**Background**

A demolition contractor takes down old spherical gas holders. Today people cut the plates by hand from scaffolds and hoists, close to flame and falling steel. The contractor wants a remote-controlled gas-cutting robot on magnetic wheels that drives over the shell and cuts it. We are a small firm and build such machines to order, one customer at a time. This is a premium product: a fall or a lost shift costs more than the machine's parts.

**Goals**

- Drive on floors, walls and ceilings of steel at 8 m/min or more, and cross 30 mm steps.
- Work on flat plate and on both sides of shells of 12 m radius or more, at up to 80 °C.
- Cut at least 700 mm from the machine's centre, and make a straight 300 mm cut with the wheels parked.
- Keep the nozzle square to the plate and about 10 mm off it.
- Carry a 3 kg tool besides the torch.

**Constraints**

- Two machines a year.
- Mass 85 kg.
- Parked without hoses, it fits a 1.25 m square platform and stays under 0.7 m high.
- Hold on with a factor of two. If power or link is lost, it stays put and the gas shuts.
- Safety-rope points front and rear take 4,100 N outward, from a 0.3 m fall.
- Site supplies: 100 V AC, 1.6 kW; oxygen at 5 bar; propane at 0.2 bar.
- Slag, sparks and radiant heat.
- Drives and wheels can be exchanged on site without cutting a lead.
- We have a general machining, sheet-metal and welding shop, with outside suppliers for castings, mouldings, gears, heat treatment, textiles, coatings and electronics.

**Design reasoning**

**What holds it on the wall**

I size for 1 kN of weight, with its centre 0.25 m off the plate. On a wall, the worst case is the machine lying across the slope. It then tips about the line through the front wheel and the lower rear wheel, and the upper rear wheel stands 308 mm from that line. It needs 1,000 × 0.25 / 0.308 = 0.81 kN. On an overhang, with the arm out on the upper side and the centre of mass about 0.16 m from that line, it needs 1,000 × √(0.25² + 0.16²) / 0.308 = 0.96 kN. Against slipping, at a friction of 0.5, the three wheels together need 2 kN on a wall and 1,000 × √(1 + 1/0.5²) = 2.24 kN on an overhang.

Electromagnets let go when power fails, so the magnets are permanent. I aim for 2 kN a wheel at 80 °C. There is no release mechanism; the robot drives on and off the steel over a plywood ramp.

**Three wheels, all steered**

Four rigid wheels rock on weld seams and dents, and tracks scrub when they turn. Three wheels always touch. They stand at (0, -285) and (±161, 250) mm from the turret's axis. Each steers ±90°, so the robot also turns on the spot, with the rear wheels at 57°.

**A magnet that stays facing the steel**

A fully magnetised rim would waste most of its magnet. Instead, two neodymium segments between three mild-steel poles hang from a fixed axle on bearings, inside a turning drum. The plate draws them round. Stops allow ±50°; facing a 30 mm step takes acos(70/100) = 46°.

The gap decides the pull: 0.8 mm of air, 3 mm of drum and 3 mm of rubber make 6.8 mm. The drum is 7075 aluminium, non-magnetic and hard to dent. The NBR tread has a 1,200 mm crown. On a 12 m shell a wheel 297 mm from the centre leans 1.4°, which moves its contact about 33 mm sideways inside the shell. The tread's edge is at 62 mm.

**Driving and steering**

Climbing takes 1,000 N / 3 × 0.1 m = 33 N m a wheel. A 24 N m gear motor through 17, 30 and 56 teeth gives 79 N m, rated 70 after losses. Its 52 rpm become 15.8 rpm, or 9.9 m/min. Beside each wheel, the drive leg and gear cover clear the floor by 38 mm.

A step is harder. To roll over a 30 mm corner on a floor, 2.33 kN of pull and weight at 71 mm needs 166 N m. The wheel's own 70 N m and the push of the other two, 1,400 N at 70 mm, give 168. Up a wall it takes 2,000 × 0.071 + 1,000 × 0.07 = 212 N m, so there the drives need their peak torque, twice the rated. Both rear wheels at once would take about 356 N m. The peak gives 378, but only if the front wheel grips at a friction of 0.7, so the robot should meet a step at an angle.

Scrubbing a 124 mm tread round at a friction of 0.6 takes about 0.6 × 2,330 × 0.031 = 43 N m. The worm motor and its 4:1 gears are rated at 72 N m. Taper roller bearings carry each steering shaft.

**A boom that turns instead of pitching**

A pitching boom would lift its load at about 0.6 m and pull the nozzle inward as it rises. I keep the boom level and turn it about its own axis, so it swings a 320 mm forearm up and down. With everything stretched out, the payload gives 29 N × 0.5 m, the 19 N torch set about 11 N m, and actuators, camera and links bring the sum to about 40 N m. The lift is rated at 76.

The boom is a 42 mm tube of 7075 with a 28 mm bore. At 100 N and 520 mm of overhang it sags 0.65 mm. On a wall the slew needs about 75 N m and has 144, on a crossed-roller ring.

On flat plate the nozzle lies 590 mm out and 504 mm forward, so its reach is 776 mm. Slew alone would only draw arcs. A nearly upright swing axis, 193 mm behind the nozzle, adds the change of radius that a straight cut needs.

**Keeping the torch at its height**

The tilt sets the torch square. A ball roller on the torch holder then fixes the stand-off at 10 mm. Controlling height by the lift alone would need it to follow every weld, so the torch floats 20 mm on a small profile rail. Its spring gives about 27 to 49 N (1.11 N/mm, preloaded by 24 mm), which also holds the 19 N torch set against a ceiling. The lift follows a switch at half of the float.

Tilt and swing use bought strain wave actuators of 24 N m with brakes. With payload the tilt carries an estimated 13 N m; the swing carries about 5.

**Heat, gas and leads**

A sewn jacket of aluminised glass cloth covers forearm, wrist and camera. Rigid covers would need joints at every axis. Four normally closed valves on the turret feed heating oxygen, cutting oxygen, torch fuel and pilot fuel, each through a flashback arrester. A pilot burner with flame sensing stands by the nozzle.

Two 600 W supplies give 24 V; at 90 % efficiency they draw 1.33 kW. Most of the electrics hang in a gasketed box under the chassis; two boards and the igniter sit in the turret. Each wheel's loom runs up its hollow steering shaft, through a conduit and into the deck, in three plugged lengths. Turret leads pass down the slew spool. The hoses stay outside and lie in a free loop at the wrist.

**How two a year are made**

Moulds and dies for structural parts would never pay, so these come from plate, bar and tube. The chassis is laser-cut 12 mm 6061 plate, bored for its bearings. The shell is 2 mm sheet, folded with one inside radius of 3 mm. Legs, links and cheeks are milled from 6061, and gears are hobbed from 42CrMo4. The tread is the exception: a simple two-piece press mould vulcanises it onto the drum without a seam. Turret covers are rolled and welded 304, and jacket panels are cut flat.

**The safety rope**

At 4,100 N the 10 mm hardened pin, spanning 43 mm, sees 4,100 × 43 / 4 = 44 N m, or 450 MPa. In the bracket, a 5 mm base would see about 220 MPa, which is around the yield of 304. So it is milled from bar with an 8 mm base between 5 mm walls, for 220 × (5/8)² = 86 MPa; in bent 8 mm sheet, the corners would lie under the screws' heads. But its two M6 screws sit 11 mm above the rope's line and 11 mm below its upper edge, on which it tips. They pull 4,100 × 22 / 11 = 8,200 N together, which can double the base's stress to 172 MPa. Each screw sees 204 MPa, so they must be of class 70, with a yield of 450. A bracket that has stopped a fall is replaced. The anchor behind it carries the load into the chassis.

**Assembly and service**

Wheel modules are built and wired on the bench, then pushed up into their bearings and held by one nut each. The box, frames and shell follow, then turret, arm, torch, hoses and jacket. Steering and slew motors lift out through the deck with their pinions on. The turret's upper cover lifts off the boards and the lift motor.

**Check against the brief**

Larger magnets, hose sleeves and hard stops aren't in the model that follows yet, and hold up its release, as do the heat ratings named below.

- Mass 85 kg: missed. My estimate is 96 kg before the changes below, mostly magnets, drives and frame. No cheap change saves 11 kg; would the buyer accept the excess, with the rope load worked out anew?
- Speed: met, 9.9 m/min.
- 30 mm step: geometry met; torque to be tested.
- Shells of 12 m and flat plate: met by geometry. Cut quality is to be tested. For plate at 80 °C, it isn't shown that supplies, wheel drivers, actuators and camera stand the heat; their ratings in the box and under the jacket are to be worked out before release.
- Holding factor of two at 80 °C: missed. By estimate it is only 2 / 0.96 = 2.08 on an overhang, before the pull of tether and hoses, and 4 % more load uses that up; every wheel is to be pull-tested. Larger magnets must cover that pull too, and as they already reach almost to the drum's wall, it may have to grow with them; their size is to be worked out, and costs mass and step torque.
- Reach: met, 776 mm on flat plate.
- Straight 300 mm cut: met by the axes' travel; its smoothness is to be tested. The torch leans about 1° at the ends; at full swing it would lean about 10°.
- Square torch, 10 mm off: met on flat plate, and by geometry on a 12 m shell. There the torch would lean up to about 3° along the boom, as the tilt corrects only the other direction. So its saddle has 6 mm holes for its M5 screws, 8 mm from the middle, and turns asin(0.5/8) = 3.6° either way on its seat. It is set anew for each side of a shell with the torch out, as it covers the saddle's screws; to be tested.
- 3 kg tool: met at lift, slew, tilt and swing by estimate. On the float, tool and torch would weigh 48 N on a ceiling and press the spring almost to its end. So the tool's bracket bolts to two M5 holes in the swing link's inner edge, and only the torch floats.
- Platform and height: met, about 1.10 × 1.01 m and 627 mm.
- Rope load: met by estimate, with up to 172 MPa in the bracket's base, against about 205 for the yield of 304. Each bracket is to be proof-tested.
- Supplies: power met at 1.33 kW continuous. Left alone, short peaks could pass 1.6 kW, which gives 1,600 × 0.9 / 24 = 60 A; the controllers hold both supplies together to 54 A, in case their efficiency falls short of 90 %. The peaks and the gas flow are to be tested.
- Lost power or link: brakes are to hold wheels and wrist, worms hold the rest, and the valves close. To be tested. The wheel brakes' torque is still to be specified: twice the climbing torque takes 2 × 33 / (58 × 56/17) = 0.35 N m at the motor.
- Slag, sparks and radiant heat: missed at the hoses beyond the jacket, which are the most exposed; the rest is to be tested. The hoses need fire sleeves up to the torch. The sleeves' size and ties are to be worked out, and their drag on the float is to be tested.
- Exchange without cutting leads: met for wheels and their drives, and for lift and wrist, whose leads unplug. A steering or slew motor's lead shares its plug with an encoder's, so its contacts must first be taken out of that plug.
- Cost: not costed.

Other weak spots are mine too. Slew, steering, lift and wrist have no hard stops and rely on their controllers. Each needs stops that take its peak torque before a gas hose or lead pulls tight; their places and sizes are to be worked out. The worm-motor boards carry both motors continuously only in air up to an estimated 56 °C, while the box may reach 68 °C, so the controller lets only one motor of a board run continuously.

design.py (build123d, millimetres) builds the pieces and their assembly, and ends with product, the parts list, where each made piece names the folder of its shop programs. Its other words: bodies: what moves as one, the first standing still; joins: how the copies of a body hold; joints: a tree, each at 0 in the pose drawn; stops: copies that meet at the end of a range; couples: gears, screws, belts and cables; rolls: how it runs on the floor; springs: their two ends; cables: drawn only; order: each copy with the way it comes from, and how far; show: about six seconds of the product at work; along: threaded on before the wire is fixed; bends: pressed aside as the other moves; yearly: how many are made in a year; spec: the ratings, loads, sizes and flows of such a product; drives: what moves each axis; tools: tool points with their payload; tolerances: datums, sizes and fits that matter, by piece. Part 1 of 7:

FILE: design.py
"""Magnetic-wheel gas-cutting robot: three steered wheels, a slewing turret, a boom that turns to lift the forearm, and a two-axis wrist."""
import math
from contextlib import contextmanager
from functools import cache
from itertools import pairwise

from build123d import *


# ---- Shell
DECK_X, DECK_Y, DECK_Z = 270, 345, 296  # half width, half length, top
SIDE_X, END_Y, SHOULDER_Z, HEM_Z = 318, 427, 244, 140
SKIN, SKIN_R = 2, 3  # painted sheet, inside bend radius
APRON, APRON_X = 85, (143, 255)  # the front panel tucks under at 45 degrees, each side of the wheel
GRIP_X, GRIP_S, GRIP = 205, 42, (56, 40)  # openings in the apron
LIP = 18  # stiffens the sides and the rear
END_FOLD = [(-DECK_Y, DECK_Z), (-END_Y, SHOULDER_Z), (-END_Y, HEM_Z)]
SIDE_FOLD = [(-DECK_X, DECK_Z), (-SIDE_X, SHOULDER_Z), (-SIDE_X, HEM_Z)]
END_GAP, SIDE_GAP = 1.5, 2.4  # the slopes start so far from the deck's edge
END_SCREWS = [(k * x, s) for k in (-1, 1) for x in (43, 133, 257) for s in (21, 82)]  # across, down the slope
SIDE_SCREWS = [(y, s) for y in (-305, -153, 0, 153, 305) for s in (22, 54)]
FACE_SCREWS = [(k * 42, z) for k in (-1, 1) for z in (154, 226)]
FRONT_DECK_SCREWS = [(k * x, -y) for k in (-1, 1) for x, y in ((43, 326), (133, 326), (224, 326), (43, 235), (133, 235))]
REAR_DECK_SCREWS = [(k * x, y) for k in (-1, 1) for x, y in ((43, 326), (224, 277), (70, 306))]
SIDE_DECK_X, SIDE_DECK_Y = 252, (-305, -229, -76, 76, 229, 305)
SEAM, STRIP_X, HATCH_X = 0.4, 33, 120  # half the gap between two sheets; seams of the front panel and of the deck
HATCH_Y = (-140, 100)  # where the front deck and the side hatches end
REAR_HATCH = [(130, 122), (130, 205), (112, 222), (112, 312)]  # over the rear steering motors
MIDDLE_DECK_SCREWS = [(k * x, y) for k in (-1, 1) for x, y in ((70, -62), (70, 62), (100, 128))]
EYE_Y, EYE_Z, EYE_SPAN, EYE_OUT = -290, 175, 32, 28  # U-bolts for tag lines; the safety rope goes on a shackle
SHACKLE_Z, SHACKLE_OUT, SHACKLE_W, SHACKLE_T, SHACKLE_BASE, SHACKLE_PIN = 189, 30, 48, 5, 8, 10  # walls of 5 on a base of 8
SHACKLE_BOLTS = [(-9, 200), (9, 200)]
CAP_D, CAP_H, CAP_T, CAP_SCREW_Z, CAP_SCREW_AT, BOOT_Z, BOOT_HOLE = 84, 63, 1.5, 302, 15, 343, 16
CONDUIT_REACH, CONDUIT_R, GLAND_H = (98, 78, 78), 23, 24  # from each cap's axis to its socket in the deck
TETHER = (-150, 316)

# ---- Frame
FRAME_T, FRAME_R, FRAME_X, FRAME_Y, RAIL_X = 4, 6, 234, 198, 238
FRAME_Z = DECK_Z - SKIN - FRAME_T
CHASSIS_Z, CHASSIS_T = 242, 12
CHASSIS_TOP = CHASSIS_Z + CHASSIS_T
CHASSIS_HALF = [(58, -396), (104, -330), (104, -215), (262, -128), (262, 128), (236, 200), (236, 332), (104, 332), (58, 396)]
CHASSIS_WINDOWS = [(125, -156, 76, 44), (0, -110, 140, 60), (-150, 62, 84, 48), (-222, -55, 34, 70), (-22, 178, 44, 70), (0, 305, 120, 60), (142, -52, 76, 96), (142, 48, 76, 80), (-150, -68, 44, 60)]
MAINS_WINDOW = (-230, 34, 28, 44)
CLIP_D, CLIP_T, CLIP_REACH = 12, 1.5, 14  # P-clips keep every lead on top of the chassis, and the gears run under it
CLIPS = {"mains 1": (-204, 165, -90), "mains 2": (-226, 92, -90), "left 1": (-112, 138, -30), "left 2": (-10, 108, 0), "left 3": (120, 104, 0), "left 4": (198, 40, -90), "left 5": (198, -95, -90), "motor": (14, 215, 90),
         "right 1": (205, 122, -55), "right 2": (228, 15, -90), "right 3": (228, -70, -90), "front 1": (-110, -203, -30), "front 2": (-170, -160, 0), "slew 1": (-125, -126, 0), "slew 2": (-222, -132, 20)}  # place, and the way the leads run
POST_D, PILLAR_H = 14, 107
FRONT_POSTS = [(k * x, y) for k in (-1, 1) for x, y in ((88, -318), (72, -240))]
REAR_POSTS = [(k * x, y) for k in (-1, 1) for x, y in ((85, 318), (212, 318), (226, 208))]
SIDE_POST_X, SIDE_POST_Y = 249, (-112, 112)
MIDDLE_POSTS = [(k * 90, j * 62) for k in (-1, 1) for j in (-1, 1)]
MIDDLE_FRAME = [(130, -150), (130, -42), (116, -42), (116, 42), (130, 42), (130, 134)]  # the slew motor lifts out through its waist
FRONT_NOTCH, REAR_NOTCH = [(34, 190), (34, 234)], [(126, 190), (126, 204), (108, 221), (108, 300)]  # the steering motors lift out through them
ANCHOR_W, ANCHOR_END, ANCHOR_BOLTS = 104, -358, [(k * 30, y) for k in (-1, 1) for y in (-386, -367)]
TRAY_X, TRAY_Y, TRAY_T, TRAY_DEEP = 294, (-112, 82), 2, 102  # the electrics' box hangs under the chassis and opens downward
TRAY_Z = CHASSIS_Z - (FRAME_Z - CHASSIS_TOP)
TRAY_RIM = TRAY_Z - TRAY_DEEP
TRAY_POSTS = [(k * 244, y) for k in (-1, 1) for y in (-94, 64)]
TRAY_FLANGE_W, TRAY_FLANGE_T, GASKET_T, GASKET_GAP, TRAY_COVER_T = 14, 4, 3, 2, 1.5
SUPPLY, SUPPLIES = (89, 152, 41), [(-168, -27), (-74, -27)]
DRIVER, DRIVERS = (28, 115, 60), [(x, -30) for x in (110, 145, 180)]
CONTACTOR, CONTACTOR_AT = (45, 92, 62), (52, 0)
SHUNT, SHUNT_AT = (40, 100, 35), (240, -20)
GYRO, GYRO_AT = (40, 40, 22), (52, -75)
TERMINALS, TERMINALS_AT = (26, 76, 24), (-262, -30)
TRAY_GLANDS = [(-232, 28), (0, 0)]  # for the tether's leads, and for the turret's
SOCKET_X, SOCKET_Z = {"slew": -276, "steer 1": -244, "wheel 1": -212, "wheel 2": 180, "steer 2": 212, "wheel 3": 244, "steer 3": 276}, 135
SOCKET_IN, PLUG_OUT = 14, 45  # a connector's length behind its wall, and in front
EARTH_AT, BOND_AT, FRAME_BOND_AT, NUT_H, WASHER_T = (-272, 48), (-108, 308), (-115, 326), 3.2, 0.9  # earth on the box, on the chassis and on the shell's frame
BOARD, BOARD_T, BOARD_R, BOARD_HOLES, SPACER_H = (96, 64), 1.6, 2, (88, 56), 8
BOARD_PLUGS = {"supply": (-48, -12, 180), "link": (-48, 12, 180), "a": (48, -12, 0), "b": (48, 12, 0), "c": (-16, -32, -90), "d": (16, -32, -90), "e": (-16, 32, 90), "f": (16, 32, 90)}  # on the edge, and the way they face
BODY_BOARDS, BOARD_Z, STANDOFF_H = (-150, 20, 190), 160, 10  # along the box's rear wall

# ---- Wheel modules
MODULES = [(0, -285, 0), (-161, 250, 0), (161, 250, 180)]  # steering axis, and which way the drive motor lies
WHEEL_R, TREAD_T, TREAD_CROWN, TREAD_GROOVE = 100, 3, 1200, (24, 2, 1)
DRUM_R, DRUM_IN, DRUM_HALF, RIM_W, RIM_SCREWS = WHEEL_R - TREAD_T, 94, 72, 10, 6
AXLE_D, AXLE_COLLAR, STUB_END, HUB_X, SPACER_W = 25, 28.5, 107.5, 55, 4  # the axle stands still; the drum is driven by a stub on its side
STUB_X, STUB_D, STUB_PILOT, STUB_PCD, HUB_D = 66, 68, 36, 54, 74
POLE_R, POLE_T, MIDDLE_T, POLE_X, POLE_ANGLE, POLE_IN = DRUM_IN - 0.8, 10, 20, 44, 25, 56
MAGNET_R, MAGNET_ANGLE, MAGNET_BOLT_R, MAGNET_BOLT_AT = (38, 92.7), 40, 74, 14  # there is no release: the robot drives on and off the steel over a plywood ramp
MAGNET_SWING, BUMPER, BUMPER_AT = 50, (16, 14), 33  # stops let the magnets face a 30 mm step, 46 degrees off, and keep them 85 degrees from the drive motor
STOP_PIN, STOP_PIN_X, STOP_PIN_FROM = (8, 30), 36, 5
LEG_X, LEG_T = 74, 14
POLE_BEARING, HUB_BEARING, LEG_BEARING = (AXLE_D, 37, 7), (AXLE_D, 42, 9), (AXLE_D, 47, 12)  # 6805, 6905, 6005
CROWN_Z, CROWN_T, CROWN_Y = 204, 16, 45
LEG_SCREWS, LEG_DOWELS = (-33, 0, 33), (-17, 17)
DOWEL_SLOT = 1  # longer than its dowel: where two pieces can't be reamed together, a pair's second dowel stands in a slot that points at the first
SCRAPER_T, SCRAPER_SCREWS, SCRAPER_Z = 2, (-45, 45), 190.5
MODULE, FACE_W, BACKLASH = 2, 12, 0.1  # all gears
PINION_Z, IDLER_Z, WHEEL_Z, RING_Z, SLEW_Z = 17, 30, 56, 68, 136  # teeth
TRAIN_ANGLE = 45
IDLER_AT = MODULE * (WHEEL_Z + IDLER_Z) / 2
MOTOR_AT = IDLER_AT + MODULE * (IDLER_Z + PINION_Z) / 2
GEAR_X = LEG_X + LEG_T + SPACER_W
COVER_H, COVER_WALL, COVER_SCREWS = 22, 2, [(61, 38), (61, -38), (-48, 48)]  # along and across the train
DRIVE_D, DRIVE_PILOT, DRIVE_PCD, MOTOR_SHAFT, MOTOR_COLLAR = 60, 32, 48, 14, 18
BUSH = (MOTOR_SHAFT, 20, 14)  # in the idler
GEAR_Z, FLANGE_D, FLANGE_PCD, STEER_D, STEER_LAND, STEER_BORE = 228, 70, 56, 30, 40, 20
STEER_DOWEL = (0, -FLANGE_PCD / 2)
TAPER = (STEER_D, 55, 17)  # 32006
TAPER_Z = (250, 282)
HOUSING_TOP, HOUSING_PILOT, HOUSING_FLANGE, HOUSING_PCD = 308, 66, 108, 94
ENCODER_BORE, ENCODER_PCD, ENCODER_H, HUB_H = 24, 68, 10, 16
LOOM_PLUG, LOOM_NOSE, LOOM_SOCKET_L = (18, 24, 15), (15, 8), 30  # angled M15 plug: across, long and high, and its outlet's height; a socket's threaded nose; the cable socket, which passes the steering shaft's bore
ENCODER_PLUG, ENCODER_NOSE, ENCODER_NOSE_AT = (10, 12), (8, 5), 23.5  # M8
STEER_MOTORS = (90, -30, 180)  # where each pinion lies from its steering axis
CAP_ANGLES = (170, -90, -90)  # where each conduit leaves its cap
RING_AT = MODULE * (RING_Z + PINION_Z) / 2
SLEW_AT = MODULE * (SLEW_Z + PINION_Z) / 2
WORM = {"medium": (30, 28, 34, 72, 18, 5), "large": (36, 34, 44, 78, 22, 6)}  # nose radius, worm offset, thickness, motor length, half hole pitch, screw
WORM_PILOT = {"medium": 40, "large": 24}  # the chassis' holes pass a pinion, so that slew and steering motors lift out with it

# ---- Turret: x along the boom, y toward its tail
SLEW = -49
RING_BORE, RING_OD, RING_H, RING_PITCH, RING_INNER_PCD, RING_OUTER_PCD = 55, 120, 15, 85, 65, 105  # crossed roller ring
RING_SINK, RING_FIT = 2, RING_OD + 0.04  # its recess in the chassis
RING_TOP = CHASSIS_TOP - RING_SINK + RING_H
BRIDGE_Z, BRIDGE_T, BRIDGE_FOOT, BRIDGE_PCD, SLEW_ENCODER_PCD = RING_TOP + 5, 4, 5, 136, 105  # the slew encoder's seat
SPOOL_D, SPOOL_BORE, SPOOL_SPIGOT, SPOOL_PCD = 78, 16, 32, 44
SPOOL_DOWEL, TABLE_DOWELS, GEAR_DOWELS = (6, 28), (RING_INNER_PCD, 2, 22.5), (SPOOL_PCD, 2, 30)  # carry the slew's torque
TABLE_Z, TABLE_T = 301, 10
FELT, FELT_T = (56, 66), 7  # squeezed to 5, clear of the turntable's holes
TABLE_TOP = TABLE_Z + TABLE_T
HOOD_R, HOOD_TAIL, HOOD_CORNER, HOOD_T, HOOD_Z, SHELF_Z, SHELF_T = 106, 140, 15, 1.2, 300, 418, 2
CAN_R, CAN_BACK, LID_T, TOP_Z = 104, 85, 3, 620
CAN_RING_T, CAN_RING_H, CAN_PLAY, CAN_SCREWS = 4, 12, 0.3, (150, 215)  # the can slips over a ring on the shelf
CAN_BOSSES = [(-48, 552), (48, 552)]  # hold the can and stay the valve plate
SLOT_W, CLOSURE_X, CLOSURE_T, CLOSURE_RIBS = 45, 98, 3, range(315, 360, 6)
HOOD_SCREWS = [(-60, HOOD_TAIL, 90), (60, HOOD_TAIL, 90), (-HOOD_R, 30, 180), (-HOOD_R, 105, 180)]
BOOM_Z, BOOM_D, BOOM_BORE, BOOM_SEAT, BOOM_START, BOOM_END = 384, 42, 28, 40, -68, 620
SLEEVE_TIE, BOOM_TIES, TIE_T, TIE_W = 150, (318, 532), 1.3, 4.8
TIED_LEADS, TIE_HEAD = (10, 18), 40  # where two sensor leads and the tie's head lie round the boom: they stay clear of the deck caps at any lift
SLEEVE_SPAN, SLEEVE_T = (92, 146), 0.6  # on the boom, where it leaves the hood
BOOM_BEARING = (BOOM_SEAT, 62, 12)  # 6908
CHEEK_T, CHEEK_Y, INNER_CHEEK, OUTER_CHEEK, CHEEK_SCREWS, CHEEK_DOWELS = 14, 44, -50, 62, (-27, -14, 14, 27), (-38, 38)
BOOM_ENCODER_PCD = 76
RACK_SCREWS, RACK_T, RACK_BOARDS = [(0, 441), (0, 456)], 5, [(-1, 492), (1, 536)]  # side and height of the turret's boards
IGNITER, IGNITER_AT = (64, 36, 34), (0, 84)
VALVE_PILLARS = [(-48, 120), (48, 120)]
TURRET_GLANDS = [(84, 108), (-84, 108)]
PLATE_Y, PLATE_X, PLATE_T, PLATE_FOOT = 100, 62, 3, 172
MANIFOLD, MANIFOLD_X, MANIFOLD_Z, GALLERY_Y = (22, 38, 155), 21, 430, 21
PORT_Z, MANIFOLD_SCREWS = (458, 528), (440, 570)  # a valve turns in past its neighbour, and a screw near the inlet takes the hose's pull
G14, G14_PITCH, G14_CORE = 13.16, 1.337, 11.8  # pipe thread G1/4
VALVE_L, ELBOW_L, ELBOW_TURN = 54, (34, 12), {1: -25, -1: -90}

# ---- Arm: x toward the turret's tail, y up, z along the boom; the origin is on the boom's axis
ARM_OUT, FOREARM, FOREARM_ANGLE = 590, 320, 41.5
TUBE, TUBE_T, TUBE_FROM, TUBE_TO, PLUG = 40, 3, 34, 276, 33.6
SHOULDER_BOLTS, WRIST_BOLTS = (50, 74), (216, 262)  # along the forearm
COLLAR_D, COLLAR_W, SHOULDER_BORE = 54, 12, BOOM_SEAT
WRIST = (-FOREARM * math.cos(math.radians(FOREARM_ANGLE)), -FOREARM * math.sin(math.radians(FOREARM_ANGLE)))
WRIST_T, TILT_LINK, SWING_LINK = 8, 105, 52
ACTUATOR_D, ACTUATOR_L, ACTUATOR_PILOT, ACTUATOR_PCD, ACTUATOR_SOCKET = 80, 66, 54, 68, (46, -56)  # strain wave actuator of size 17; its sockets' reach and height
OUTPUT_D, OUTPUT_H, OUTPUT_PCD = 50, WRIST_T + 1, 38  # its output flange, on a crossed roller bearing
LOCATOR_HEAD, LOCATOR_SHANK = (4.98, 9.5), (4, 7)  # a locating pin's head slides into the flange's 5 H7 hole, whose floor shuts it in; its shank is pressed into the link
DIAMOND_LAND, DIAMOND_ANGLE = 1.5, 60  # a pair's second head is relieved toward the first, and takes up the scatter of their pitch
LEDGE_Y, LEDGE_SPAN, LEDGE_SINK, LEDGE_SCREWS = 10, (30, 62), 2, (42, 56)  # the swing actuator hangs from a ledge that is let into the tilt link; lengths count back from the swing axis
CAMERA_AT, CAMERA_ANGLE, CAMERA_D, CAMERA_L = (-194, -285), 11, 64, 170
CAMERA_PAD, MOUNT_SPAN, MOUNT_T, MOUNT_SCREWS = (20, 33), (22, 66), 12, (30, 58)  # the pad on the camera's top, and the block on it
TOOL_T, ROD_D, ROD_PITCH = 10, 14, 40
TOOL_X = WRIST[0] - TILT_LINK - SWING_LINK
FLOAT, FLANGE_W, FLANGE_SPAN, STOP_T = 20, 50, (-27, 43), 6  # the torch floats on a rail on the swing link's flange; heights count from the wrist
RAIL, RAIL_PITCH, RAIL_SINK = (12, 8), 25, 4.5  # miniature profile rail, size 12
CARRIAGE, CARRIAGE_Y, CARRIAGE_HOLES = (27, 45.4, 13), -3, (20, 20)
GUIDE, GUIDE_X, STOP_SCREWS = (6, 60), 22, (-4, 16)  # the shoulder screw in the spring, on the outer side
SPRING_WIRE, SPRING_D, SPRING_COILS, SPRING_FREE, SPRING_FITTED = 1.1, 10, 19, 74, 50  # 27 to 49 N: it holds the torch's 19 N to a ceiling too
SWITCH, SWITCH_AT = (6.5, 30), (-18, 33)  # it sees the tool plate's shoulder from half of the float on
PAYLOAD_Y = (-17, 8)  # a tool's bracket bolts to the flange's inner edge, so that only the torch floats
TIP, TORCH_LEAN, TORCH_D, STAND_OFF = (-538, -320), 10, 26, 10  # the nozzle's tip; the torch leans so far to stand square to a dished plate, and cuts so far off it
GUARD_X, GUARD_W, GUARD_T, GUARD_DEEP, GUARD_SPAN = 26, 48, 2, 22, (-3, 122)  # behind the torch's axis, and along it
RUNNER_R, RUNNER_RISE, GUARD_LIP, SIGHT = 5, 12, 3, (34, 29)  # its sides end in runners that keep an upright nozzle 3 off the plate; the camera looks through a gap in its back
HOLDER_W, HOLDER_BACK, CLAMP_AT, CLAMP_H, CLAMP_SCREWS = 40, -470, 106, 22, 16.5
SADDLE_SCREWS, SADDLE_SEAT, SADDLE_HOLE = [(-8, 4), (8, 4)], 18, 6  # under the torch; the wide holes let the saddle turn 3 degrees either way, to suit a shell
ROLLER_BEHIND, ROLLER_ANGLE, ROLLER_LEG, BALL_D, BALL_AT = 122, 25, 12, 12, 8.8  # its ball carries the square torch at the stand-off, and stands beside the camera's line
PILOT_AT, PILOT, PILOT_GAS, PILOT_SPARK, ELECTRODE_D = (-597, -189), (34, 42, 22), 7, -11, 7
PILOT_BORE, PILOT_PORT, PILOT_KNEE = 4.5, 6, (-2, -3)  # gas bore; port toward the nozzle, and where it leaves the cross bore
BURNER_D, BURNER_L, BURNER_AT, BURNER_CUP, BURNER_PORT, BURNER_BLEEDS = 14, 10, 12, (12, 7), 5.5, (1, 9, 4)  # flame holder, so far from the knee; its bleed holes' size, circle and number
ROD_WIRE, ROD_BEND, ROD_DROP, ROD_TIP, CERAMIC_SPAN = 2, 3, 46, (4, 4), (-45, 26)  # the electrode's rod hooks back under the block; its tip lies so far before the burner's mouth, and past its middle
HEAD_W, HEAD_SPAN, BRACKET_T = 30, (122, 150), 5
TORCH_PORTS = [(10.5, 160), (10.5, 40), (10.5, -80)]  # radius, angle from the rear toward the boom's end
FEED_D, FEED_LEGS, FEED_BEND, FEED_R, HOSE_END_L = 6, (34, 49), 10, 80, 38

# ---- Heat jacket: eight flat panels of aluminised glass cloth, with lapped seams; it lies in straight creases between the corners of its seams
CLOTH, ALLOWANCE, HEM, CREASE_W, STUD_HOLE = 0.5, 6, 6, 1.2, 4
NOTCH, TAPER_OFF = 2, 9  # allowances and hems stop short of each corner, and are clipped there on the slant
LAPS = {"top": 0, "outer": 0, "outer pouch": 0, "inner": 0, "flap": 0, "lower": CLOTH, "inner pouch": CLOTH, "gusset": 0}  # how deep each panel lies; at a seam the later one's allowance goes under the earlier one
NECK, NECK_Z, NECK_LOOP = 135, TUBE / 2 + CLOTH / 2, (65, -10)  # so far down the forearm the tie squeezes the cloth on the tube to half its thickness, and takes in the hoses on top
SIDE_Z, FLAP_LAP, FLAP_LIFT = -56, 26, 3.7  # the jacket opens along its flat inner side, where a flap laps over and is studded down
SLEEVE = {"t0": (26, 47, 0), "t1": (NECK, 54, 0), "p0": (11, 33, 42), "p1": (108, 52, 30), "p2": (NECK, 27, NECK_Z), "u0": (2, -47, 34), "u1": (31, -56, 42), "u2": (NECK, -34, NECK_Z), "u3": (196, -32, 30),
          "g0": (38, -46, -28), "g1": (NECK, -34, -NECK_Z), "i0": (38, 22, -28), "i1": (NECK, 22, -NECK_Z), "f0": (38, 27, -30), "f1": (NECK, 27, -NECK_Z - 2 * CLOTH)}  # down the forearm, over it, and along the boom
BAG = {"t2": (-156, -78, 0), "t3": (-216, -79, 0), "t4": (-262, -82, -10), "t5": (-345, -124, -20), "t6": (-424, -163, -20),
       "p3": (-171, -99, 32), "p4": (-194, -77, 36), "p5": (-270, -83, 42), "p6": (-310, -139, 50), "p7": (-369, -117, 54), "p8": (-450, -149, 40),
       "u4": (-154, -176, 40), "u5": (-186, -190, 40), "q1": (-274, -181, 60), "q2": (-298, -228, 70), "q3": (-374, -203, 58), "q4": (-443, -210, 42),
       "m1": (-426, -244, 42), "m2": (-390, -273, 55), "m3": (-375, -310, 56), "r1": (-150, -245, 50), "r2": (-137, -287, 52), "r3": (-149, -335, 45), "b1": (-200, -350, 47), "b2": (-297, -333, 48), "b3": (-385, -338, 46),
       "e1": (0, -213, 24), "e2": (0, -278, 42), "e3": (0, -284, -32), "e4": (0, -222, -32),
       "g2": (-152, -224, SIDE_Z), "g3": (-150, -322, SIDE_Z), "g4": (-350, -335, SIDE_Z), "i2": (-203, -127, SIDE_Z), "i3": (-390, -194, SIDE_Z), "f2": (-205, -122, SIDE_Z - FLAP_LIFT), "f3": (-392, -189, SIDE_Z - FLAP_LIFT)}  # the inner side
PANELS = {"top": ("t0 t1 p1", "t0 p1 p0", "t1 p2 p1", "t1 t2 p2", "t2 p3 p2", "t2 p4 p3", "t2 t3 p4", "t3 p5 p4", "t3 t4 p5", "t4 t5 p5", "t5 p6 p5", "t5 p7 p6", "t5 t6 p7", "t6 p8 p7"),
          "outer": ("p0 p1 u1", "p0 u1 u0", "p1 p2 u1", "p2 u2 u1", "p2 p3 u2", "p3 u3 u2", "p3 u4 u3", "p3 p5 u4", "p3 p4 p5", "p5 u5 u4", "p5 q1 u5", "p5 p6 q1", "p6 p7 q1", "p7 q2 q1", "p7 q3 q2", "p7 p8 q3", "p8 q4 q3"),
          "lower": ("u5 q1 r1", "q1 q2 r1", "q2 r2 r1", "q2 b1 r2", "b1 r3 r2", "q2 b2 b1", "q2 m3 b2", "m3 b3 b2", "q2 m2 m3", "q2 q3 m2", "q3 m1 m2", "q3 q4 m1"),
          "gusset": ("u0 u1 g0", "u1 u2 g0", "u2 g1 g0", "u2 u3 g1", "u3 g2 g1", "u3 u4 g2", "u4 u5 g2"),
          "inner": ("i2 g2 g3 g4 i3", "g1 g2 i2", "i1 g1 i2", "i0 g0 g1 i1", "g3 b1 g4", "g3 r3 b1", "b1 b2 g4", "b2 b3 g4"),
          "flap": ("t4 f2 f3", "t4 f3 t5", "t5 f3 t6", "t3 f2 t4", "t2 f2 t3", "t2 f1 f2", "t1 f1 t2", "t0 f1 t1", "t0 f0 f1"),
          "outer pouch": ("r1 e2 e1", "u5 r1 e1", "r1 r2 e2", "r2 r3 e2", "e1 e2 e3 e4"),
          "inner pouch": ("g2 e3 g3", "g2 e4 e3", "g2 e1 e4", "g2 u5 e1", "g3 e3 e2", "g3 e2 r3")}  # each flat between creases, counterclockwise from outside
TIE_TAILS = [((71, -22.5), (141, -126, 12)), ((-30, 21), (65, 84, 9))]  # the uncut ends: from where, how long, which way they stand and how far they lean
FLAP_STUDS = (0.08, 0.28, 0.48, 0.68)  # along the flap, whose free end gives way to the swing link
STUDS = [("lower", 0, (-186, -208)), ("lower", 2, (-157, -275)), ("lower", 5, (-284, -324)), ("outer", 16, (-428, -196))]  # panel, flat and place

# ---- Ties on the hoses: where each lies, and the way the hoses run through it
HOSE_TIES = {"upper": ((223, -186, 506), (0.3, -0.9, -0.4)), "lower": ((243, -278, 463), (0.35, -0.85, -0.4)), "boom": ((274, -340, 431), (0.4, -0.8, -0.45)), "shoulder": ((303, -440, 365), (0.05, -0.9, -0.4)),
             "wrist": ((122, -580, 329), (-0.75, -0.5, 0.4)), "pilot": ((50, -742, 430), (-0.05, -0.95, 0.35)), "leads": ((437, -439, 351), (-0.1, -0.1, -1))}
SPARE_AT, SPARE_R = (-262, -134), 22  # a spare turn of the float switch's lead, over the tilt actuator
TIE_BORES = {"Small hose tie": 20.5, "Bundle tie": 31, "Hose tie": 27, "Pilot hose tie": 17, "Lead tie": 10}

# ---- Threads and standard parts
PITCH = {3: 0.5, 4: 0.7, 5: 0.8, 6: 1, 8: 1.25, 10: 1.5}
CLEAR = {3: 3.4, 4: 4.5, 5: 5.5, 6: 6.6, 8: 9, 10: 11}
COUNTERBORE = {3: 6.5, 4: 8, 5: 10, 6: 11, 8: 15}
CAP_HEAD = {3: (5.5, 3, 2.5), 4: (7, 4, 3), 5: (8.5, 5, 4), 6: (10, 6, 5), 8: (13, 8, 6)}  # ISO 4762: across, high, key
BUTTON_HEAD = {3: (5.7, 1.65, 2), 4: (7.6, 2.2, 2.5), 5: (9.5, 2.75, 3), 6: (10.5, 3.3, 4)}  # ISO 7380
CIRCLIP = {10: (9.6, 1, 1.8), 14: (13.4, 1, 2.1), 25: (23.9, 1.2, 3), 40: (37.5, 1.75, 4.4)}  # DIN 471: groove, thick, wide
KEY = {14: (5, 5, 3, 2.3), 25: (8, 7, 4, 3.3), 40: (12, 6, 3.9, 2.2)}  # DIN 6885 by shaft: wide, high, depth in the shaft, in the hub
RING_TERMINAL_HOLE = 4.3  # hole in the ring
RING_TERMINAL_B = 8.5  # ring's outer diameter
RING_TERMINAL_T = 0.8  # ring thickness
RING_TERMINAL_F = 7.8  # from the stud's axis to the sleeve
RING_TERMINAL_H = 10.5  # sleeve length
RING_TERMINAL_BARREL = 4.0  # barrel's outer diameter; its bore is BARREL - 2 T
RING_TERMINAL_BARRELL = 4.8  # barrel length
RING_TERMINAL_SLEEVE = 4.9  # sleeve diameter before crimping
LEAD_IN, PRESS = 0.5, 0.02  # bearing seats are bored N7, so much under size
UP = (Align.CENTER, Align.CENTER, Align.MIN)
DOWN = (Align.CENTER, Align.CENTER, Align.MAX)


# ================================================================ features
def polar(r, angle):
    return r * math.cos(math.radians(angle)), r * math.sin(math.radians(angle))


def circle_of(pcd, count, start=0):
    return [polar(pcd / 2, start + 360 * k / count) for k in range(count)]


def oblong_of(w, h):
    return [(i * w / 2, j * h / 2) for i in (-1, 1) for j in (-1, 1)]


def facing(at, way):
    """A place whose z points along way."""
    return Location(Plane(origin=at, z_dir=way))


def outline(points, plane=Plane.XY):
    """A polygon; a third figure at a corner rounds it."""
    with BuildSketch() as sketch:
        Polygon(*counterclockwise([p[:2] for p in points]), align=None)
        for p in points:
            if len(p) > 2:
                fillet(sketch.vertices().sort_by_distance(p[:2])[0], p[2])
    return plane * sketch.sketch


def counterclockwise(points):
    return points if sum(a[0] * b[1] - a[1] * b[0] for a, b in pairwise([*points, points[0]])) > 0 else points[::-1]


def profile(*points):
    """Half a section (r, z) to revolve about z; a third figure at a corner chamfers it."""
    corners = []
    for before, p, after in zip((points[-1], *points), points, (*points[1:], points[0])):
        here = Vector(p[:2])
        corners += [tuple(here + (Vector(q[:2]) - here).normalized() * p[2])[:2] for q in (before, after)] if len(p) > 2 else [p]
    return outline(corners, Plane.XZ)


def hull(*circles):
    """The outline that a band takes round circles (x, y, r), listed counterclockwise."""
    normals = [math.degrees(math.atan2(b[1] - a[1], b[0] - a[0]) - math.acos((a[2] - b[2]) / math.dist(a[:2], b[:2]))) for a, b in pairwise([*circles, circles[0]])]
    on = lambda c, angle: Vector(c[:2]) + Vector(polar(c[2], angle))
    with BuildSketch() as sketch:
        with BuildLine():
            for k, c in enumerate(circles):
                a, b = normals[k - 1], normals[k]
                ThreePointArc(on(c, a), on(c, a + (b - a) % 360 / 2), on(c, b))
                Line(on(c, b), on(circles[(k + 1) % len(circles)], b))
        make_face()
    return sketch.sketch


@cache
def spun(*points):
    with BuildPart() as body:
        revolve(profile(*points), Axis.Z)
    return body.part


def cut(tool, places):
    """Takes the tool out of the piece being built; its z points out of the face."""
    with Locations(*places):
        add(tool, mode=Mode.SUBTRACT)


def plain(d, depth):
    return spun((0, 0), (d / 2, 0), (d / 2, -depth), (0, -depth))


def drilled(d, depth):
    return spun((0, 0), (d / 2, 0), (d / 2, -depth), (0, -depth - 0.3 * d))


def slotted(d, depth):
    """A dowel's slot, along x."""
    with BuildPart() as slot:
        with BuildSketch():
            SlotOverall(d + DOWEL_SLOT, d)
        extrude(amount=-depth)
    return slot.part


def tapped(d, depth, pitch=None, core=None, core_depth=None):
    """A blind thread; the tap drill goes three pitches deeper."""
    pitch = pitch or PITCH[d]
    core, deep = core or round(d - pitch, 1), core_depth or depth + 3 * pitch
    return spun((0, 0), (d / 2, 0), (d / 2, -depth), (core / 2, -depth), (core / 2, -deep), (0, -deep - 0.3 * core))


def counterbored(m, sink, depth):
    return spun((0, 0), (COUNTERBORE[m] / 2, 0), (COUNTERBORE[m] / 2, -sink), (CLEAR[m] / 2, -sink), (CLEAR[m] / 2, -depth), (0, -depth))


def countersunk(m, depth):
    """For ISO 10642, whose head is 2.24 d across."""
    return spun((0, 0), (1.12 * m, 0), (CLEAR[m] / 2, CLEAR[m] / 2 - 1.12 * m), (CLEAR[m] / 2, -depth), (0, -depth))


def seat(d, width, hole=0, depth=0):
    """A bore with its lead-in and, under it, the hole through its shoulder."""
    floor = [(hole / 2, -width), (hole / 2, -depth), (0, -depth)] if hole else [(0, -width)]
    return spun((0, 0), (d / 2 + LEAD_IN, 0), (d / 2, -LEAD_IN), (d / 2, -width), *floor)


def on_face(z, points, way=1):
    return [facing((x, y, z), (0, 0, way)) for x, y in points]


def radial(r, z, count, start=0):
    return [facing((x, y, z), (x, y, 0)) for x, y in circle_of(2 * r, count, start)]


def keyway(d, z0, z1):
    """Broaches the hub's keyway toward +x."""
    with Locations((0, 0, z0)):
        Box(d / 2 + KEY[d][3], KEY[d][0], z1 - z0, align=(Align.MIN, Align.CENTER, Align.MIN), mode=Mode.SUBTRACT)


def keyseat(d, z0, z1):
    """The end-milled seat on a shaft's +x side."""
    with BuildPart() as slot:
        with BuildSketch(Plane.YZ.offset(d / 2 - KEY[d][2])):
            with Locations((0, (z0 + z1) / 2)):
                SlotOverall(z1 - z0, KEY[d][0], rotation=90)
        extrude(amount=d / 2)
    return slot.part


def groove(d, z, way):
    """Profile points of a circlip's groove, whose near flank is at z, in the order of way."""
    floor, thick, _ = CIRCLIP[d]
    return [(d / 2, z), (floor / 2, z), (floor / 2, z + way * (thick + 0.1)), (d / 2, z + way * (thick + 0.1))]


@cache
def toothed(teeth):
    """A spur gear's outline: involute, 20 degrees, with a tooth on +x."""
    pitch = MODULE * teeth / 2
    base, root, tip = pitch * math.cos(math.radians(20)), pitch - 1.25 * MODULE, pitch + MODULE
    involute = lambda r: math.tan(math.acos(base / r)) - math.acos(base / r)
    half = lambda r: math.degrees(math.pi / teeth / 2 - BACKLASH / 2 / pitch + involute(pitch) - involute(max(r, base)))
    foot, edges = max(base, root), []
    for k in range(teeth):
        at = lambda r, side, k=k: polar(r, 360 * k / teeth + side * half(r))
        for side in (-1, 1):
            edges.append(Edge.make_three_point_arc(*[at(r, side) for r in (foot, (foot + tip) / 2, tip)]))
            if foot > root:
                edges.append(Edge.make_line(at(root, side), at(foot, side)))
        edges.append(Edge.make_three_point_arc(at(tip, -1), at(tip, 0), at(tip, 1)))
        edges.append(Edge.make_three_point_arc(at(root, 1), at(root, 0, k + 0.5), at(root, -1, k + 1)))
    return Face(Wire(edges))


def gear_body(teeth, bore):
    extrude(toothed(teeth), FACE_W, dir=(0, 0, 1))
    cut(spun((0, 0), (bore / 2 + LEAD_IN, 0), (bore / 2, -LEAD_IN), (bore / 2, LEAD_IN - FACE_W), (bore / 2 + LEAD_IN, -FACE_W), (0, -FACE_W)), on_face(FACE_W, [(0, 0)]))


def meshing(teeth, other, other_turn, toward):
    """How far a gear is turned to mesh with another, from which it lies toward that angle."""
    return toward + 180 + 180 / teeth + (toward - other_turn) * other / teeth


def legs(fold):
    """The outer face of each leg of a folded sheet, whose corners (y, z) turn counterclockwise: x across, y down the leg."""
    return [Plane(origin=(0, *a), x_dir=(-1, 0, 0), z_dir=(0, b[1] - a[1], a[0] - b[0])) for a, b in pairwise(fold)]


def turn_of(a, b, c):
    return (math.atan2(c[1] - b[1], c[0] - b[0]) - math.atan2(b[1] - a[1], b[0] - a[0]) + math.pi) % math.tau - math.pi


def setback(a, b, c, radius):
    """From a corner to where its bend begins."""
    return radius * math.tan(abs(turn_of(a, b, c)) / 2)


def shifted(fold, by):
    """The same corners, so far inward."""
    normals = [Vector(a[1] - b[1], b[0] - a[0]).normalized() for a, b in pairwise(fold)]
    return [tuple(Vector(p) + (m + n) * (by / (1 + m.dot(n))))[:2] for p, m, n in zip(fold, normals[:1] + normals, normals + normals[-1:])]


def section(fold, t, r, x=0, start=0, end=0):
    """The section of a folded sheet across x, inside radius r, shortened at its ends."""
    step = lambda a, b, by: tuple(Vector(a) + (Vector(b) - Vector(a)).normalized() * by)[:2]
    fold = [step(fold[0], fold[1], start), *fold[1:-1], step(fold[-1], fold[-2], end)]
    convex = [None, *(turn_of(*three) > 0 for three in zip(fold, fold[1:], fold[2:])), None]
    outer = [p if c is None else (*p, r + t * c) for p, c in zip(fold, convex)]
    inner = [p if c is None else (*p, r + t * (not c)) for p, c in zip(shifted(fold, t), convex)]
    return outline(outer + inner[::-1], Plane.YZ.offset(x))


def on_leg(leg, points, depth=0):
    return [Location(leg) * Pos(x, s, -depth) for x, s in points]


# ================================================================ shell and frame
FRONT_FOLD = [*END_FOLD, (-END_Y + APRON, HEM_Z - APRON)]
REAR_FOLD = [*END_FOLD, (-END_Y + LIP, HEM_Z - LIP)]
FLANK_FOLD = [*SIDE_FOLD, (-SIDE_X + LIP, HEM_Z - LIP)]
END_FRAME_FOLD = shifted([(-FRAME_Y, DECK_Z), *END_FOLD[:2]], SKIN)
SIDE_FRAME_FOLD = shifted([(-RAIL_X, DECK_Z), *SIDE_FOLD], SKIN)
END_SLOPE, END_FACE = legs(END_FOLD)
SIDE_SLOPE, SIDE_FACE = legs(SIDE_FOLD)
FACE_PLACES = on_leg(END_FACE, [(x, SHOULDER_Z - z) for x, z in FACE_SCREWS])
SHACKLE_PLACES = on_leg(END_FACE, [(x, SHOULDER_Z - z) for x, z in SHACKLE_BOLTS])
EYE_PLACES = on_leg(SIDE_FACE, [(EYE_Y, SHOULDER_Z - EYE_Z + k * EYE_SPAN / 2) for k in (-1, 1)])  # the left side, whose x runs to the front
SIDE_DECK_SCREWS = [(k * SIDE_DECK_X, y) for k in (-1, 1) for y in SIDE_DECK_Y]
DECK_SCREWS = FRONT_DECK_SCREWS + REAR_DECK_SCREWS + SIDE_DECK_SCREWS + MIDDLE_DECK_SCREWS
SIDE_POSTS = [(k * SIDE_POST_X, y) for k in (-1, 1) for y in SIDE_POST_Y]
OUTER_POSTS = FRONT_POSTS + REAR_POSTS + SIDE_POSTS
DECK_POSTS = OUTER_POSTS + MIDDLE_POSTS
STEER_PINIONS = [Pos(x, y) * Rot(0, 0, angle) * Pos(RING_AT, 0) for (x, y, _), angle in zip(MODULES, STEER_MOTORS)]
SLEW_PINION = Rot(0, 0, 180) * Pos(SLEW_AT, 0)
HOUSINGS = [Pos(x, y) * Rot(0, 0, angle) for (x, y, _), angle in zip(MODULES, CAP_ANGLES)]
GLANDS = [tuple((place * Pos(reach, 0)).position)[:2] for place, reach in zip(HOUSINGS, CONDUIT_REACH)]
CLIP_PLACES = {name: Pos(x, y, CHASSIS_TOP) * Rot(0, 0, angle) for name, (x, y, angle) in CLIPS.items()}
CLIP_SCREWS = [place * Pos(0, CLIP_REACH) for place in CLIP_PLACES.values()]
BOARD_PLACES = [Location(Plane(origin=(x, TRAY_Y[1] - TRAY_T, BOARD_Z), x_dir=(1, 0, 0), z_dir=(0, -1, 0))) for x in BODY_BOARDS]
SOCKET_PLACES = {name: Location(Plane(origin=(x, TRAY_Y[0], SOCKET_Z), x_dir=(1, 0, 0), z_dir=(0, -1, 0))) for name, x in SOCKET_X.items()}
TRAY_PLAN = Pos(0, sum(TRAY_Y) / 2), 2 * TRAY_X, TRAY_Y[1] - TRAY_Y[0]  # middle, length, width
COVER_BOLTS = [(x, y) for x in range(-270, 271, 108) for y in (TRAY_Y[0] + TRAY_FLANGE_W / 2, TRAY_Y[1] - TRAY_FLANGE_W / 2)] + [(k * (TRAY_X - TRAY_FLANGE_W / 2), sum(TRAY_Y) / 2) for k in (-1, 1)]


def worm_holes(size):
    return oblong_of(2 * WORM[size][4], 2 * WORM[size][4])


def unit_holes(size):
    """The two tapped holes under a bought box, on its long middle line."""
    return [(k * (size[0] / 2 - 10), 0) if size[0] >= size[1] else (0, k * (size[1] / 2 - 10)) for k in (-1, 1)]


TRAY_UNITS = [*((SUPPLY, at) for at in SUPPLIES), *((DRIVER, at) for at in DRIVERS), (SHUNT, SHUNT_AT), (CONTACTOR, CONTACTOR_AT), (GYRO, GYRO_AT), (TERMINALS, TERMINALS_AT)]
TRAY_SCREWS = [(x + i, y + j) for size, (x, y) in TRAY_UNITS for i, j in unit_holes(size)]


def both_sides(half):
    return [*half, *((-x, *rest) for x, *rest in half[::-1])]


def deck_sheet(corners, opening=None):
    """One of the deck's five sheets, with the holes that fall on it."""
    with BuildPart() as sheet:
        with BuildSketch(Plane.XY.offset(DECK_Z - SKIN)):
            add(offset(outline(corners), -SEAM, kind=Kind.INTERSECTION, mode=Mode.PRIVATE))
            if opening:
                add(offset(outline(opening), SEAM, mode=Mode.PRIVATE), mode=Mode.SUBTRACT)
            with Locations((0, 0), *[m[:2] for m in MODULES]):
                Circle(CAP_D / 2 - 1, mode=Mode.SUBTRACT)
            with Locations(*GLANDS):
                Circle(20.4 / 2, mode=Mode.SUBTRACT)  # M20 sockets
            with Locations(TETHER):
                Circle(25.4 / 2, mode=Mode.SUBTRACT)  # M25 socket
            with Locations(*DECK_SCREWS):
                Circle(CLEAR[4] / 2, mode=Mode.SUBTRACT)
        extrude(amount=SKIN)
    return sheet.part


def make_deck():
    """Stays under the turret; the other four sheets come off over the motors."""
    return deck_sheet(both_sides([(HATCH_X, HATCH_Y[0]), (HATCH_X, HATCH_Y[1]), (DECK_X, HATCH_Y[1]), (DECK_X, DECK_Y)]), both_sides(REAR_HATCH))


def make_front_deck():
    return deck_sheet(both_sides([(HATCH_X, -DECK_Y), (HATCH_X, HATCH_Y[0])]))


def make_side_hatch():
    return deck_sheet([(HATCH_X, -DECK_Y), (DECK_X, -DECK_Y), (DECK_X, HATCH_Y[1]), (HATCH_X, HATCH_Y[1])])


def make_rear_hatch():
    return deck_sheet(both_sides(REAR_HATCH))


def end_panel(fold, span, tucks=()):
    with BuildPart() as panel:
        extrude(section(END_FOLD, SKIN, SKIN_R, span[0], END_GAP, setback(*fold[1:], SKIN_R + SKIN)), span[1] - span[0], dir=(1, 0, 0))
        for x0, x1 in tucks:
            extrude(section(fold, SKIN, SKIN_R, x0, start=END_GAP), x1 - x0, dir=(1, 0, 0))
        cut(plain(CLEAR[4], SKIN), on_leg(END_SLOPE, END_SCREWS) + FACE_PLACES)
        cut(plain(CLEAR[6], SKIN), SHACKLE_PLACES)
    return panel.part


def make_front_panel():
    """The left half."""
    with BuildPart() as panel:
        add(end_panel(FRONT_FOLD, (-DECK_X, -STRIP_X - SEAM), [(-APRON_X[1], -APRON_X[0])]))
        with BuildSketch(legs(FRONT_FOLD)[2]):
            with Locations((GRIP_X, GRIP_S)):
                SlotOverall(*GRIP)
        extrude(amount=-SKIN, mode=Mode.SUBTRACT)
    return panel.part


def make_right_front_panel():
    with BuildPart() as panel:
        add(mirror(make_front_panel(), Plane.YZ, mode=Mode.PRIVATE))
    return panel.part


def make_front_strip():
    """Between the halves, clamped under the shackle's bracket."""
    return end_panel(FRONT_FOLD, (SEAM - STRIP_X, STRIP_X - SEAM))


def make_rear_panel():
    return end_panel(REAR_FOLD, (-DECK_X, DECK_X), [(-APRON_X[1], APRON_X[1])])


def make_left_panel():
    with BuildPart() as panel:
        extrude(section(SIDE_FOLD, SKIN, SKIN_R, start=SIDE_GAP, end=setback(*FLANK_FOLD[1:], SKIN_R + SKIN)), DECK_Y, both=True)
        extrude(section(FLANK_FOLD, SKIN, SKIN_R, start=SIDE_GAP), DECK_Y - 15, both=True)
        cut(plain(CLEAR[4], SKIN), on_leg(SIDE_SLOPE, SIDE_SCREWS))
        cut(plain(CLEAR[8], SKIN), EYE_PLACES)
    return panel.part


def make_right_panel():
    with BuildPart() as panel:
        add(mirror(make_left_panel(), Plane.YZ, mode=Mode.PRIVATE))
    return panel.part


CORNER_ANGLE = math.degrees(math.atan2(END_Y - DECK_Y, SIDE_X - DECK_X))
CORNER_L = math.hypot(END_Y - DECK_Y, SIDE_X - DECK_X)
CORNER_PEAK = (-(END_Y - DECK_Y) ** 2 / CORNER_L, (END_Y - DECK_Y) * (SIDE_X - DECK_X) / CORNER_L)  # the deck's corner, from the end panel's shoulder
CORNER_FOLD = [(CORNER_PEAK[1], DECK_Z), (0, SHOULDER_Z), (0, HEM_Z)]
CORNER_GAPS = (3.6, 1.2)  # to the end panel; to the side panel, where the weld fills it

def make_corner_a():
    """Front left and rear right: an upright facet and the triangle above it."""
    triangle = legs(CORNER_FOLD)[0]
    tall = math.dist(*CORNER_FOLD[:2])
    base = tall - setback(*CORNER_FOLD, SKIN_R + SKIN)
    x0, x1, peak = CORNER_GAPS[0], CORNER_L - CORNER_GAPS[1], -CORNER_PEAK[0]
    with BuildPart() as corner:
        extrude(section(CORNER_FOLD, SKIN, SKIN_R, -x1, end=2), x1 - x0, dir=(1, 0, 0))
        extrude(outline([(x0, base), (peak - 1, 3.4), (peak + 0.3, 3.4), (x1 - 0.6, base), (x1 + 5, base), (x1 + 5, -5), (-5, -5), (-5, base)], triangle), 2 * SKIN, both=True, mode=Mode.SUBTRACT)
    return corner.part


def make_corner_b():
    with BuildPart() as corner:
        add(mirror(make_corner_a(), Plane.YZ, mode=Mode.PRIVATE))
    return corner.part


def end_frame(screws, posts, rounds, notch, windows=()):
    slope_start = setback(*END_FRAME_FOLD, FRAME_R + FRAME_T) + FRAME_T
    with BuildPart() as frame:
        extrude(section(END_FRAME_FOLD, FRAME_T, FRAME_R, end=7), FRAME_X, both=True)
        extrude(section(END_FRAME_FOLD[1:], FRAME_T, FRAME_R, start=slope_start, end=7), DECK_X - 4, both=True)
        with BuildSketch(END_SLOPE):
            with Locations(*[(k * x, 52) for k in (-1, 1) for x in (88, 195)]):
                RectangleRounded(72, 44, 10)
        extrude(amount=-SKIN - FRAME_T, mode=Mode.SUBTRACT)
        with BuildSketch(Plane.XY.offset(FRAME_Z)):
            for x, y, d in rounds:
                with Locations((x, y)):
                    Circle(d / 2)
            add(outline(both_sides([*((x, -y) for x, y in notch[:-1]), (notch[-1][0], -notch[-1][1], 8)])))
            for x, y, w, h in windows:
                with Locations((x, y)):
                    RectangleRounded(w, h, 10)
        extrude(amount=FRAME_T, mode=Mode.SUBTRACT)
        cut(plain(4, FRAME_T), on_leg(END_SLOPE, END_SCREWS, SKIN) + on_face(FRAME_Z + FRAME_T, screws))
        cut(countersunk(4, FRAME_T), on_face(FRAME_Z + FRAME_T, posts))
    return frame.part


def make_front_frame():
    return end_frame(FRONT_DECK_SCREWS, FRONT_POSTS, [(*MODULES[0][:2], CAP_D + 2), (*GLANDS[0], 30)], FRONT_NOTCH, [(k * 184, -262, 76, 100) for k in (-1, 1)])


def make_rear_frame():
    turned = lambda points: [(-x, -y, *rest) for x, y, *rest in points]
    return end_frame(turned(REAR_DECK_SCREWS), turned([*REAR_POSTS, FRAME_BOND_AT]), turned([*((x, y, CAP_D + 2) for x, y, _ in MODULES[1:]), (*TETHER, 25.4)]), REAR_NOTCH)


def make_middle_frame():  # carries the deck's seams
    with BuildPart() as frame:
        with BuildSketch(Plane.XY.offset(FRAME_Z)):
            add(outline(both_sides([(x, y, 5) for x, y in MIDDLE_FRAME])))
            for x, y, w, h in ((0, -102, 216, 56), (0, 95, 170, 42), (0, 0, 204, 96)):
                with Locations((x, y)):
                    RectangleRounded(w, h, 12, mode=Mode.SUBTRACT)
        extrude(amount=FRAME_T)
        cut(plain(4, FRAME_T), on_face(FRAME_Z + FRAME_T, MIDDLE_DECK_SCREWS))
        cut(countersunk(4, FRAME_T), on_face(FRAME_Z + FRAME_T, MIDDLE_POSTS))
    return frame.part


def make_left_frame():
    bend = setback(*SIDE_FRAME_FOLD[1:], FRAME_R + FRAME_T)
    with BuildPart() as frame:
        extrude(section(SIDE_FRAME_FOLD[:3], FRAME_T, FRAME_R, end=bend), DECK_Y - 8, both=True)
        extrude(section(SIDE_FRAME_FOLD, FRAME_T, FRAME_R, -EYE_Y, end=7), 30, both=True)  # backs the U-bolt
        cut(plain(4, FRAME_T), on_leg(SIDE_SLOPE, SIDE_SCREWS, SKIN) + on_face(FRAME_Z + FRAME_T, [(y, -SIDE_DECK_X) for y in SIDE_DECK_Y]))
        cut(countersunk(4, FRAME_T), on_face(FRAME_Z + FRAME_T, [(y, -SIDE_POST_X) for y in SIDE_POST_Y]))
        cut(plain(CLEAR[8], SKIN + FRAME_T), EYE_PLACES)
    return frame.part


def make_right_frame():
    with BuildPart() as frame:
        add(mirror(make_left_frame(), Plane.YZ, mode=Mode.PRIVATE))
    return frame.part


def make_chassis():
    top = Pos(0, 0, CHASSIS_TOP)
    anchors = [(k * x, k * y) for k in (-1, 1) for x, y in ANCHOR_BOLTS]
    with BuildPart() as chassis:
        with BuildSketch(Plane.XY.offset(CHASSIS_Z)):
            add(outline([(x, y, 8) for x, y in CHASSIS_HALF] + [(-x, y, 8) for x, y in CHASSIS_HALF[::-1]]))
            for x, y, w, h in (*CHASSIS_WINDOWS, MAINS_WINDOW):
                with Locations((x, y)):
                    RectangleRounded(w, h, 12, mode=Mode.SUBTRACT)
        extrude(amount=CHASSIS_T)
        cut(seat(RING_FIT, RING_SINK, RING_PITCH + 8, CHASSIS_T), [top])
        cut(seat(HOUSING_PILOT, CHASSIS_T), [top * h for h in HOUSINGS])
        cut(seat(WORM_PILOT["medium"], CHASSIS_T), [top * p for p in (*STEER_PINIONS, SLEW_PINION)])
        cut(plain(5, CHASSIS_T), [top * h * Pos(*p) for h in HOUSINGS for p in circle_of(HOUSING_PCD, 6, 30)] + on_face(CHASSIS_TOP - RING_SINK, circle_of(RING_OUTER_PCD, 8)))
        cut(plain(5, CHASSIS_T), [top * m * Pos(*p) for m in (*STEER_PINIONS, SLEW_PINION) for p in worm_holes("medium")])
        cut(plain(4, CHASSIS_T), on_face(CHASSIS_TOP, [BOND_AT, *circle_of(BRIDGE_PCD, 3)]) + CLIP_SCREWS)
        cut(plain(CLEAR[5], CHASSIS_T), on_face(CHASSIS_TOP, OUTER_POSTS + TRAY_POSTS))
        cut(countersunk(5, CHASSIS_T), on_face(CHASSIS_Z, MIDDLE_POSTS, -1))  # flush, over the slew gear
        cut(counterbored(8, 5, CHASSIS_T), on_face(CHASSIS_TOP, anchors))
    return chassis.part


def post(height, top_thread):
    with BuildPart() as bar:
        revolve(profile((0, 0), (POST_D / 2, 0, LEAD_IN), (POST_D / 2, height, LEAD_IN), (0, height)), Axis.Z)
        cut(tapped(5, 11), on_face(0, [(0, 0)], -1))
        cut(tapped(top_thread, 11), on_face(height, [(0, 0)]))
    return bar.part


def make_post():
    return post(FRAME_Z - CHASSIS_TOP, 4)


def make_pillar():
    return post(PILLAR_H, 5)


def make_anchor():  # carries the shackle's load into the chassis
    face = -END_Y + SKIN
    with BuildPart() as anchor:
        extrude(outline([(face, 146), (face + 16, 146), (face + 16, 227, 9), (ANCHOR_END, 227), (ANCHOR_END, CHASSIS_Z), (face + 15, CHASSIS_Z), (face, 233)], Plane.YZ), ANCHOR_W / 2, both=True)
        cut(plain(8, 15), on_face(CHASSIS_Z, ANCHOR_BOLTS))
        cut(tapped(4, 10), [p * Pos(0, 0, -SKIN) for p in FACE_PLACES])
        cut(plain(6, 16), [p * Pos(0, 0, -SKIN) for p in SHACKLE_PLACES])
    return anchor.part


def make_shackle_bracket():
    """Milled from bar; its x is upright and its z points away from the shell."""
    half, inner, reach = SHACKLE_W / 2, SHACKLE_W / 2 - SHACKLE_T, SHACKLE_OUT + 10
    with BuildPart() as bracket:
        extrude(outline([(-half, 0), (half, 0), (half, reach), (inner, reach), (inner, SHACKLE_BASE, 4), (-inner, SHACKLE_BASE, 4), (-inner, reach), (-half, reach)], Plane.YZ.offset(-11)), 33, dir=(1, 0, 0))
        cut(plain(CLEAR[6], SHACKLE_BASE), on_face(SHACKLE_BASE, [(z - SHACKLE_Z, x) for x, z in SHACKLE_BOLTS]))
        cut(plain(SHACKLE_PIN + 0.2, SHACKLE_W), [facing((0, half, SHACKLE_OUT), (0, 1, 0))])
    return bracket.part


def make_shackle_pin():
    half, end = SHACKLE_W / 2 + 0.2, SHACKLE_W / 2 + 5
    with BuildPart() as pin:
        revolve(profile((0, -end), (SHACKLE_PIN / 2, -end, LEAD_IN), *groove(SHACKLE_PIN, -half, -1)[::-1], *groove(SHACKLE_PIN, half, 1), (SHACKLE_PIN / 2, end, LEAD_IN), (0, end)), Axis.Z)
    return pin.part
